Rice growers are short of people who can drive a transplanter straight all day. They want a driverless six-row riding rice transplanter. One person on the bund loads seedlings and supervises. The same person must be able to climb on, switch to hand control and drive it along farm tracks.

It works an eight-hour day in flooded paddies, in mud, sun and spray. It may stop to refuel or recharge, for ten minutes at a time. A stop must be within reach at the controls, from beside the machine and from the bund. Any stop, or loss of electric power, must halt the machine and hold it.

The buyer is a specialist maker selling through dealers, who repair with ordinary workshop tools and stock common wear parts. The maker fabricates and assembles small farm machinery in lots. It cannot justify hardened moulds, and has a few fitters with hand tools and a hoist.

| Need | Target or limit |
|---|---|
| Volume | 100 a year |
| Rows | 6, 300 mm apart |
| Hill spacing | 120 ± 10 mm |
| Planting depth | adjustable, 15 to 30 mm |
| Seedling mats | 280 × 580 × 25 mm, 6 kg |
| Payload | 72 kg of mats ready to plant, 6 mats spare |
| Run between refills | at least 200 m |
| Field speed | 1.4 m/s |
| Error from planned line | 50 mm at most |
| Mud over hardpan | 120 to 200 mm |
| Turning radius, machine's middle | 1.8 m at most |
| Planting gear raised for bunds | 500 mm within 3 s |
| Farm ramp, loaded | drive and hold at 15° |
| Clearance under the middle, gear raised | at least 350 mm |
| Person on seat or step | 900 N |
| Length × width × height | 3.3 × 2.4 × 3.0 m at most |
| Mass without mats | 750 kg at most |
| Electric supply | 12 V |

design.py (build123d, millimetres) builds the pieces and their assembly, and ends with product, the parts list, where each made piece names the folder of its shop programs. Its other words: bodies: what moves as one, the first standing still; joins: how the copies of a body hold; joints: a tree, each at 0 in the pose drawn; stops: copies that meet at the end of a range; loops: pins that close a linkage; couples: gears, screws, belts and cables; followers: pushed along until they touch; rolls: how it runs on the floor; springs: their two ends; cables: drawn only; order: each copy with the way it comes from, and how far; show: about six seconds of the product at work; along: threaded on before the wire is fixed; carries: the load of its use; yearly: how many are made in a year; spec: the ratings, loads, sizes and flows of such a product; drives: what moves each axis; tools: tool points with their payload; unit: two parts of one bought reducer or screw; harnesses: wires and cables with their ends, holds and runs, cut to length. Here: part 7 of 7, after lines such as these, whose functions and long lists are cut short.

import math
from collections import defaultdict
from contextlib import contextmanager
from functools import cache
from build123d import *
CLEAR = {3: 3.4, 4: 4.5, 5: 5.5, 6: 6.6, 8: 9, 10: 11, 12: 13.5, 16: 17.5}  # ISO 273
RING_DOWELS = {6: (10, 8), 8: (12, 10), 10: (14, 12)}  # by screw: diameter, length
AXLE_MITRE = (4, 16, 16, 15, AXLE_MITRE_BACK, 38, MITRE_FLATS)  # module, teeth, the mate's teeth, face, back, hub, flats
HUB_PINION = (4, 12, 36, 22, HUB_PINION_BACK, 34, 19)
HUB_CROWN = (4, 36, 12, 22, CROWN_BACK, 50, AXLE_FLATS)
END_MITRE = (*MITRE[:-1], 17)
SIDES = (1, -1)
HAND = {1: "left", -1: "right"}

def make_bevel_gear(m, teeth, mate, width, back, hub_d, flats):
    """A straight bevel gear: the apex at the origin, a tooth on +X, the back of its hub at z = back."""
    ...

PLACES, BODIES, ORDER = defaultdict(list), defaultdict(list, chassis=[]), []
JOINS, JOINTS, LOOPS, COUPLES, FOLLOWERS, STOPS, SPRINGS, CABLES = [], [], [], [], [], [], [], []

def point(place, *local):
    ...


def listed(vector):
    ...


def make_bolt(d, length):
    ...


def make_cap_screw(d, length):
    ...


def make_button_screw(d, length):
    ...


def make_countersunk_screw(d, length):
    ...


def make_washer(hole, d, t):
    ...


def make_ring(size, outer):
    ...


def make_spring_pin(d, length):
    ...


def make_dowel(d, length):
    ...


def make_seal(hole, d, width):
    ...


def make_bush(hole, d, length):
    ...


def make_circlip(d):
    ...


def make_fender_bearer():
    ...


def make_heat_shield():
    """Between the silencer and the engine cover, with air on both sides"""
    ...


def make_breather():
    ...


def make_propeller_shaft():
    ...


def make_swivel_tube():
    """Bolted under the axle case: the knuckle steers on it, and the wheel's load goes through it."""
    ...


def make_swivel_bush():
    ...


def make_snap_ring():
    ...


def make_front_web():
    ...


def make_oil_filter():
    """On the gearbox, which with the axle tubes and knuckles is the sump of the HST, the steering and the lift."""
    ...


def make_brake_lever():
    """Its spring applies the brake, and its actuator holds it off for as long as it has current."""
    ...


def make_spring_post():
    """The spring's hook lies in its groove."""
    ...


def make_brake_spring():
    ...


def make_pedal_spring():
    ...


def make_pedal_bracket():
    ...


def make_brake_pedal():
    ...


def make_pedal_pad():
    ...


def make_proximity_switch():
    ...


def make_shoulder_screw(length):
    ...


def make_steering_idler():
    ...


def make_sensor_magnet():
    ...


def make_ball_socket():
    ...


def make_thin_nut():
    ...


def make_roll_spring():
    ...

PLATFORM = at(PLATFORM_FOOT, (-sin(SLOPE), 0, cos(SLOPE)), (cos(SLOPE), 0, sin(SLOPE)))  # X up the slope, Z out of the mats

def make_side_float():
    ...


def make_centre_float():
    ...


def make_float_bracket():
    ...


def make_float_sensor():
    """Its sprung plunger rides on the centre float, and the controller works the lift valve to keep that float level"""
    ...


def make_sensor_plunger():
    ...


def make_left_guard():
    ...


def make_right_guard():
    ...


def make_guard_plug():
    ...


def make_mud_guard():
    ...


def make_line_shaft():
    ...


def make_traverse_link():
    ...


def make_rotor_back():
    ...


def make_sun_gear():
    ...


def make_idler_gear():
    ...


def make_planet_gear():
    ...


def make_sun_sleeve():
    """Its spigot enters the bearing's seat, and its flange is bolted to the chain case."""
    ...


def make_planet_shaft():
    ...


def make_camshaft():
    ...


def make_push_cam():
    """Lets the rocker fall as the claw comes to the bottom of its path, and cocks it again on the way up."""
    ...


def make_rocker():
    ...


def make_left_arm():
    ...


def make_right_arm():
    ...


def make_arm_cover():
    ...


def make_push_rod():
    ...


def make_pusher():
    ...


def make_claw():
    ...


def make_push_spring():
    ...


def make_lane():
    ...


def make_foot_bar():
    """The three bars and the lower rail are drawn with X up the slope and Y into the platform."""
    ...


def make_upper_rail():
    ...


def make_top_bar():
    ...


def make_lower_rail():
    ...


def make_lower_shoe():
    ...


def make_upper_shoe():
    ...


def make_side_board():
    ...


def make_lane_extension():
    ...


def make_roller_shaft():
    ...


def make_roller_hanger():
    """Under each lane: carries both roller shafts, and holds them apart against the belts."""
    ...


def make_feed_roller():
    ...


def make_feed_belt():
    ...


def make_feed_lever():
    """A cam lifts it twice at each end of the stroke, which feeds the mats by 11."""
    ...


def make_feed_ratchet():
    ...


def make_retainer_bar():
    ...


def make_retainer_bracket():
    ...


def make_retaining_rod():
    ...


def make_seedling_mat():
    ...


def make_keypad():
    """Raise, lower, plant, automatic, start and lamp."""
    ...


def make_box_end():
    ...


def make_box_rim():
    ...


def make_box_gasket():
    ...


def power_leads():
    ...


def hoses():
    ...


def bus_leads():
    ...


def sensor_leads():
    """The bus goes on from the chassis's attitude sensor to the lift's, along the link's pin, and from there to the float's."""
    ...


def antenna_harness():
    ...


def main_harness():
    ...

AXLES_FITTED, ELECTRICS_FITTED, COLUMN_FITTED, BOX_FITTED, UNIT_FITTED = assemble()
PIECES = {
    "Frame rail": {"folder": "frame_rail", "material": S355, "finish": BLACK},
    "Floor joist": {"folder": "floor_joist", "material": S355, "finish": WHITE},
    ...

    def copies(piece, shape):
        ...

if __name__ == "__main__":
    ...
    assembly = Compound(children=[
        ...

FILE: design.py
        *copies("Sun sleeve", make_sun_sleeve()),  # Sun sleeve
        *copies("Sun gear", make_sun_gear()),  # Sun gear
        *copies("Dowel 10x36", make_dowel(10, 36)),  # Dowel 10x36
        *copies("Idler gear", make_idler_gear()),  # Idler gear
        *copies("Bush 18x22x20", make_bush(18, 22, 20)),  # Bush 18x22x20
        *copies("Seal 18x26x5", make_seal(18, 26, 5)),  # Seal 18x26x5
        *copies("Planet shaft", make_planet_shaft()),  # Planet shaft
        *copies("Planet gear", make_planet_gear()),  # Planet gear
        *copies("Rotor back", make_rotor_back()),  # Rotor back
        *copies("Camshaft", make_camshaft()),  # Camshaft
        *copies("Right arm", make_right_arm()),  # Right arm
        *copies("Dowel 5x22", make_dowel(5, 22)),  # Dowel 5x22
        *copies("Push spring", make_push_spring()),  # Push spring
        *copies("Rod guide", make_bush(8.05, 12, 14)),  # Rod guide
        *copies("Push rod", make_push_rod()),  # Push rod
        *copies("Pusher", make_pusher()),  # Pusher
        *copies("Dowel 4x14", make_dowel(4, 14)),  # Dowel 4x14
        *copies("Claw", make_claw()),  # Claw
        *copies("Cap screw M4x10", make_cap_screw(4, 10)),  # Cap screw M4x10
        *copies("Push cam", make_push_cam()),  # Push cam
        *copies("Rocker", make_rocker()),  # Rocker
        *copies("Arm cover", make_arm_cover()),  # Arm cover
        *copies("Left arm", make_left_arm()),  # Left arm
        *copies("Lower rail", make_lower_rail()),  # Lower rail
        *copies("Countersunk screw M6x35", make_countersunk_screw(6, 35)),  # Countersunk screw M6x35
        *copies("Lower shoe", make_lower_shoe()),  # Lower shoe
        *copies("Foot bar", make_foot_bar()),  # Foot bar
        *copies("Lane", make_lane()),  # Lane
        *copies("Upper rail", make_upper_rail()),  # Upper rail
        *copies("Top bar", make_top_bar()),  # Top bar
        *copies("Lane extension", make_lane_extension()),  # Lane extension
        *copies("Button screw M5x12", make_button_screw(5, 12)),  # Button screw M5x12
        *copies("Button screw M5x16", make_button_screw(5, 16)),  # Button screw M5x16
        *copies("Traverse link", make_traverse_link()),  # Traverse link
        *copies("Upper shoe", make_upper_shoe()),  # Upper shoe
        *copies("Roller shaft", make_roller_shaft()),  # Roller shaft
        *copies("Feed roller", make_feed_roller()),  # Feed roller
        *copies("Feed ratchet", make_feed_ratchet()),  # Feed ratchet
        *copies("Feed lever", make_feed_lever()),  # Feed lever
        *copies("Spring pin 4x24", make_spring_pin(4, 24)),  # Spring pin 4x24
        *copies("Feed belt", make_feed_belt()),  # Feed belt
        *copies("Roller hanger", make_roller_hanger()),  # Roller hanger
        *copies("Retainer bar", make_retainer_bar()),  # Retainer bar
        *copies("Retaining rod", make_retaining_rod()),  # Retaining rod
        *copies("Side board", make_side_board()),  # Side board
        *copies("Button screw M5x22", make_button_screw(5, 22)),  # Button screw M5x22
        *copies("Line shaft", make_line_shaft()),  # Line shaft
        *copies("Left guard", make_left_guard()),  # Left guard
        *copies("Guard plug", make_guard_plug()),  # Guard plug
        *copies("Bolt M6x100", make_bolt(6, 100)),  # Bolt M6x100
        *copies("Mud guard", make_mud_guard()),  # Mud guard
        *copies("Right guard", make_right_guard()),  # Right guard
        *copies("Side float", make_side_float()),  # Side float
        *copies("Float bracket", make_float_bracket()),  # Float bracket
        *copies("Washer 8.2x14x6", make_washer(8.2, 14, 6)),  # Washer 8.2x14x6
        *copies("Shoulder screw 13", make_shoulder_screw(13)),  # Shoulder screw 13
        *copies("Centre float", make_centre_float()),  # Centre float
        *copies("Roll spring", make_roll_spring()),  # Roll spring
        *copies("Circlip 16", make_circlip(16)),  # Circlip 16
        *copies("Ring dowel 10x8", make_bush(CLEAR[6], *RING_DOWELS[6])),  # Ring dowel 10x8
        *copies("Ring dowel 12x10", make_bush(CLEAR[8], *RING_DOWELS[8])),  # Ring dowel 12x10
        *copies("Ring dowel 14x12", make_bush(CLEAR[10], *RING_DOWELS[10])),  # Ring dowel 14x12
        *copies("Breather", make_breather()),  # Breather
        *copies("End mitre", make_bevel_gear(*END_MITRE)),  # End mitre
        *copies("Axle mitre", make_bevel_gear(*AXLE_MITRE)),  # Axle mitre
        *copies("Hub pinion", make_bevel_gear(*HUB_PINION)),  # Hub pinion
        *copies("Hub crown wheel", make_bevel_gear(*HUB_CROWN)),  # Hub crown wheel
        *copies("Propeller shaft", make_propeller_shaft()),  # Propeller shaft
        *copies("Swivel tube", make_swivel_tube()),  # Swivel tube
        *copies("Swivel bush", make_swivel_bush()),  # Swivel bush
        *copies("Snap ring", make_snap_ring()),  # Snap ring
        *copies("Seal 70x90x7", make_seal(70, 90, 7)),  # Seal 70x90x7
        *copies("Seal 20x47x7", make_seal(20, 47, 7)),  # Seal 20x47x7
        *copies("Bearing 32005 inner", make_ring("32005", False)),  # Bearing 32005 inner
        *copies("Bearing 32005 outer", make_ring("32005", True)),  # Bearing 32005 outer
        *copies("Seal sleeve", make_bush(35, 45, 14)),  # Seal sleeve
        *copies("Cap screw M10x35", make_cap_screw(10, 35)),  # Cap screw M10x35
        *copies("Cap screw M10x75", make_cap_screw(10, 75)),  # Cap screw M10x75
        *copies("Cap screw M8x30", make_cap_screw(8, 30)),  # Cap screw M8x30
        *copies("Oil filter", make_oil_filter()),  # Oil filter
        *copies("Steering idler", make_steering_idler()),  # Steering idler
        *copies("Dowel 12x40", make_dowel(12, 40)),  # Dowel 12x40
        *copies("Sensor magnet", make_sensor_magnet()),  # Sensor magnet
        *copies("Outer ball socket", make_ball_socket()),  # Outer ball socket
        *copies("Thin nut M14", make_thin_nut()),  # Thin nut M14
        *copies("Thin nut M14 left", make_thin_nut()),  # Thin nut M14 left
        *copies("Cap screw M6x30", make_cap_screw(6, 30)),  # Cap screw M6x30
        *copies("Float sensor", make_float_sensor()),  # Float sensor
        *copies("Sensor plunger", make_sensor_plunger()),  # Sensor plunger
        *copies("Seal 25x32x6", make_seal(25, 32, 6)),  # Seal 25x32x6
        *copies("Retainer bracket", make_retainer_bracket()),  # Retainer bracket
        *copies("Front web", make_front_web()),  # Front web
        *copies("Brake lever", make_brake_lever()),  # Brake lever
        *copies("Spring post", make_spring_post()),  # Spring post
        *copies("Brake spring", make_brake_spring()),  # Brake spring
        *copies("Pedal spring", make_pedal_spring()),  # Pedal spring
        *copies("Pedal bracket", make_pedal_bracket()),  # Pedal bracket
        *copies("Brake pedal", make_brake_pedal()),  # Brake pedal
        *copies("Pedal pad", make_pedal_pad()),  # Pedal pad
        *copies("Proximity switch", make_proximity_switch()),  # Proximity switch
        *copies("Keypad", make_keypad()),  # Keypad
        *copies("Box end", make_box_end()),  # Box end
        *copies("Box rim", make_box_rim()),  # Box rim
        *copies("Box gasket", make_box_gasket()),  # Box gasket
        *copies("Fender bearer", make_fender_bearer()),  # Fender bearer
        *copies("Heat shield", make_heat_shield()),  # Heat shield
        *copies("Seedling mat", make_seedling_mat()),  # Seedling mat
    ])

product = {
    "name": "Driverless six-row riding rice transplanter",
    "yearly": 100,
    "pieces": PIECES,
    "bodies": dict(BODIES),
    "joins": JOINS,
    "joints": JOINTS,
    "stops": STOPS,
    "loops": LOOPS,
    "couples": COUPLES,
    "followers": FOLLOWERS,
    "springs": SPRINGS,
    "cables": CABLES,
    "order": ORDER,
    # BAT, 12 V: battery and 40 A alternator; feeds the starter and the fuse box.
    # +12V, 3 A fuse: board, computer, RTK receiver, the servo drive's logic, keypad, attitude and float sensors, remote stop receiver. +5V, 1 A, on the board: sensors.
    # VSW, 12 V behind the stop contactor, whose coil runs through both stop buttons and the remote stop receiver: ignition (5 A), the board's outputs (15 A), converter (50 A).
    # HOLD, 3 A fuse, from VSW through the pedal's switch: the clutches of both actuators. Without it the brake's spring applies the brake and the HST goes to neutral.
    # +48V, 10 A, from the converter: servo drive, which reaches the steering servo by the motor and encoder cables.
    # Board J2: reversing relays and switches for the HST and brake actuators; low-side switches for planting clutch, raise, lower, starter relay and lamp.
    # On the board, a slow 5 A fuse each: HST actuator, brake actuator, planting clutch, lift valve, lamp.
    # Board J3: steering angle, speed lever, both actuators' potentiometers, ground speed, engine speed; by CAN the attitude of chassis and lift, and the float's height.
    # J4 to J6: CAN to drive, computer and receiver. The keypad is on the computer's second CAN port, the steering clutch's switch on the drive's inhibit input.
    # Oil: gearbox sump, filter, gear pump, steering booster, lift valve, the transmission's charge port, back to the sump; the valve's A port goes to the lift cylinder.
    "harnesses": [*power_leads(), *hoses(), *bus_leads(), *sensor_leads(), antenna_harness(), main_harness()],
    "drives": [
        {"joint": "HST motor", "by": ["Hst case-1", "Hst motor shaft-1"], "rated": 24, "peak": 32, "speed": 13500, "brake": True},  # four wheels and planting; 66 : 1 to the rear axle, 1500 N m and 1.6 m/s
        {"joint": "crankshaft", "by": ["Engine-1", "Crankshaft-1"], "rated": 22, "peak": 25, "speed": 21600},
        {"joint": "steering", "by": ["Servo case-1", "Servo output-1"], "rated": 360, "peak": 400, "speed": 57},
        {"joint": "HST rod", "by": ["Actuator case-1", "Actuator rod-1"], "rated": 750, "peak": 900, "speed": 18},
        {"joint": "brake rod", "by": ["Actuator case-2", "Actuator rod-2"], "rated": 750, "peak": 900, "speed": 18},
        {"joint": "lift", "by": ["Cylinder barrel-1", "Cylinder rod-1"], "rated": 1750, "peak": 2050, "speed": 24, "brake": True},
    ],
    "tools": [{"on": "Lane-3", "at": listed(point(PLATFORM, 400, 0, 15)), "payload_kg": 72}],
    "rolls": {"along": [1, 0, 0], "wheels": [[f"{HAND[s]} {end} wheel", f"{end.title()} tyre-{k}"] for end in ("front", "rear") for k, s in enumerate(SIDES, 1)], "driven_by": "right rear wheel"},
    "carries": [{"on": ["Seat-1"], "newtons": 900}, {"on": ["Step tread-1"], "newtons": 900}],
    "show": [
        {"move": {"HST rod": 30, "speed lever": 18, "crankshaft": 360, "lift": 0, "unit": 0}, "seconds": 0.6},
        {"move": {"HST motor": 4000, "crankshaft": 1440, "lift": 0, "unit": 0}, "seconds": 2.4, "steady": True},
        {"move": {"HST rod": 0, "speed lever": 0, "brake rod": 30, "lift": 55, "steering": 34, "unit": 0}, "seconds": 1.8},
        {"move": {"brake rod": 0, "lift": 20, "steering": -20, "unit": 4}, "seconds": 1.6},
    ],
    "spec": {"grams": 680000, "size": [2910, 2170, 2700], "volts": 12},
}
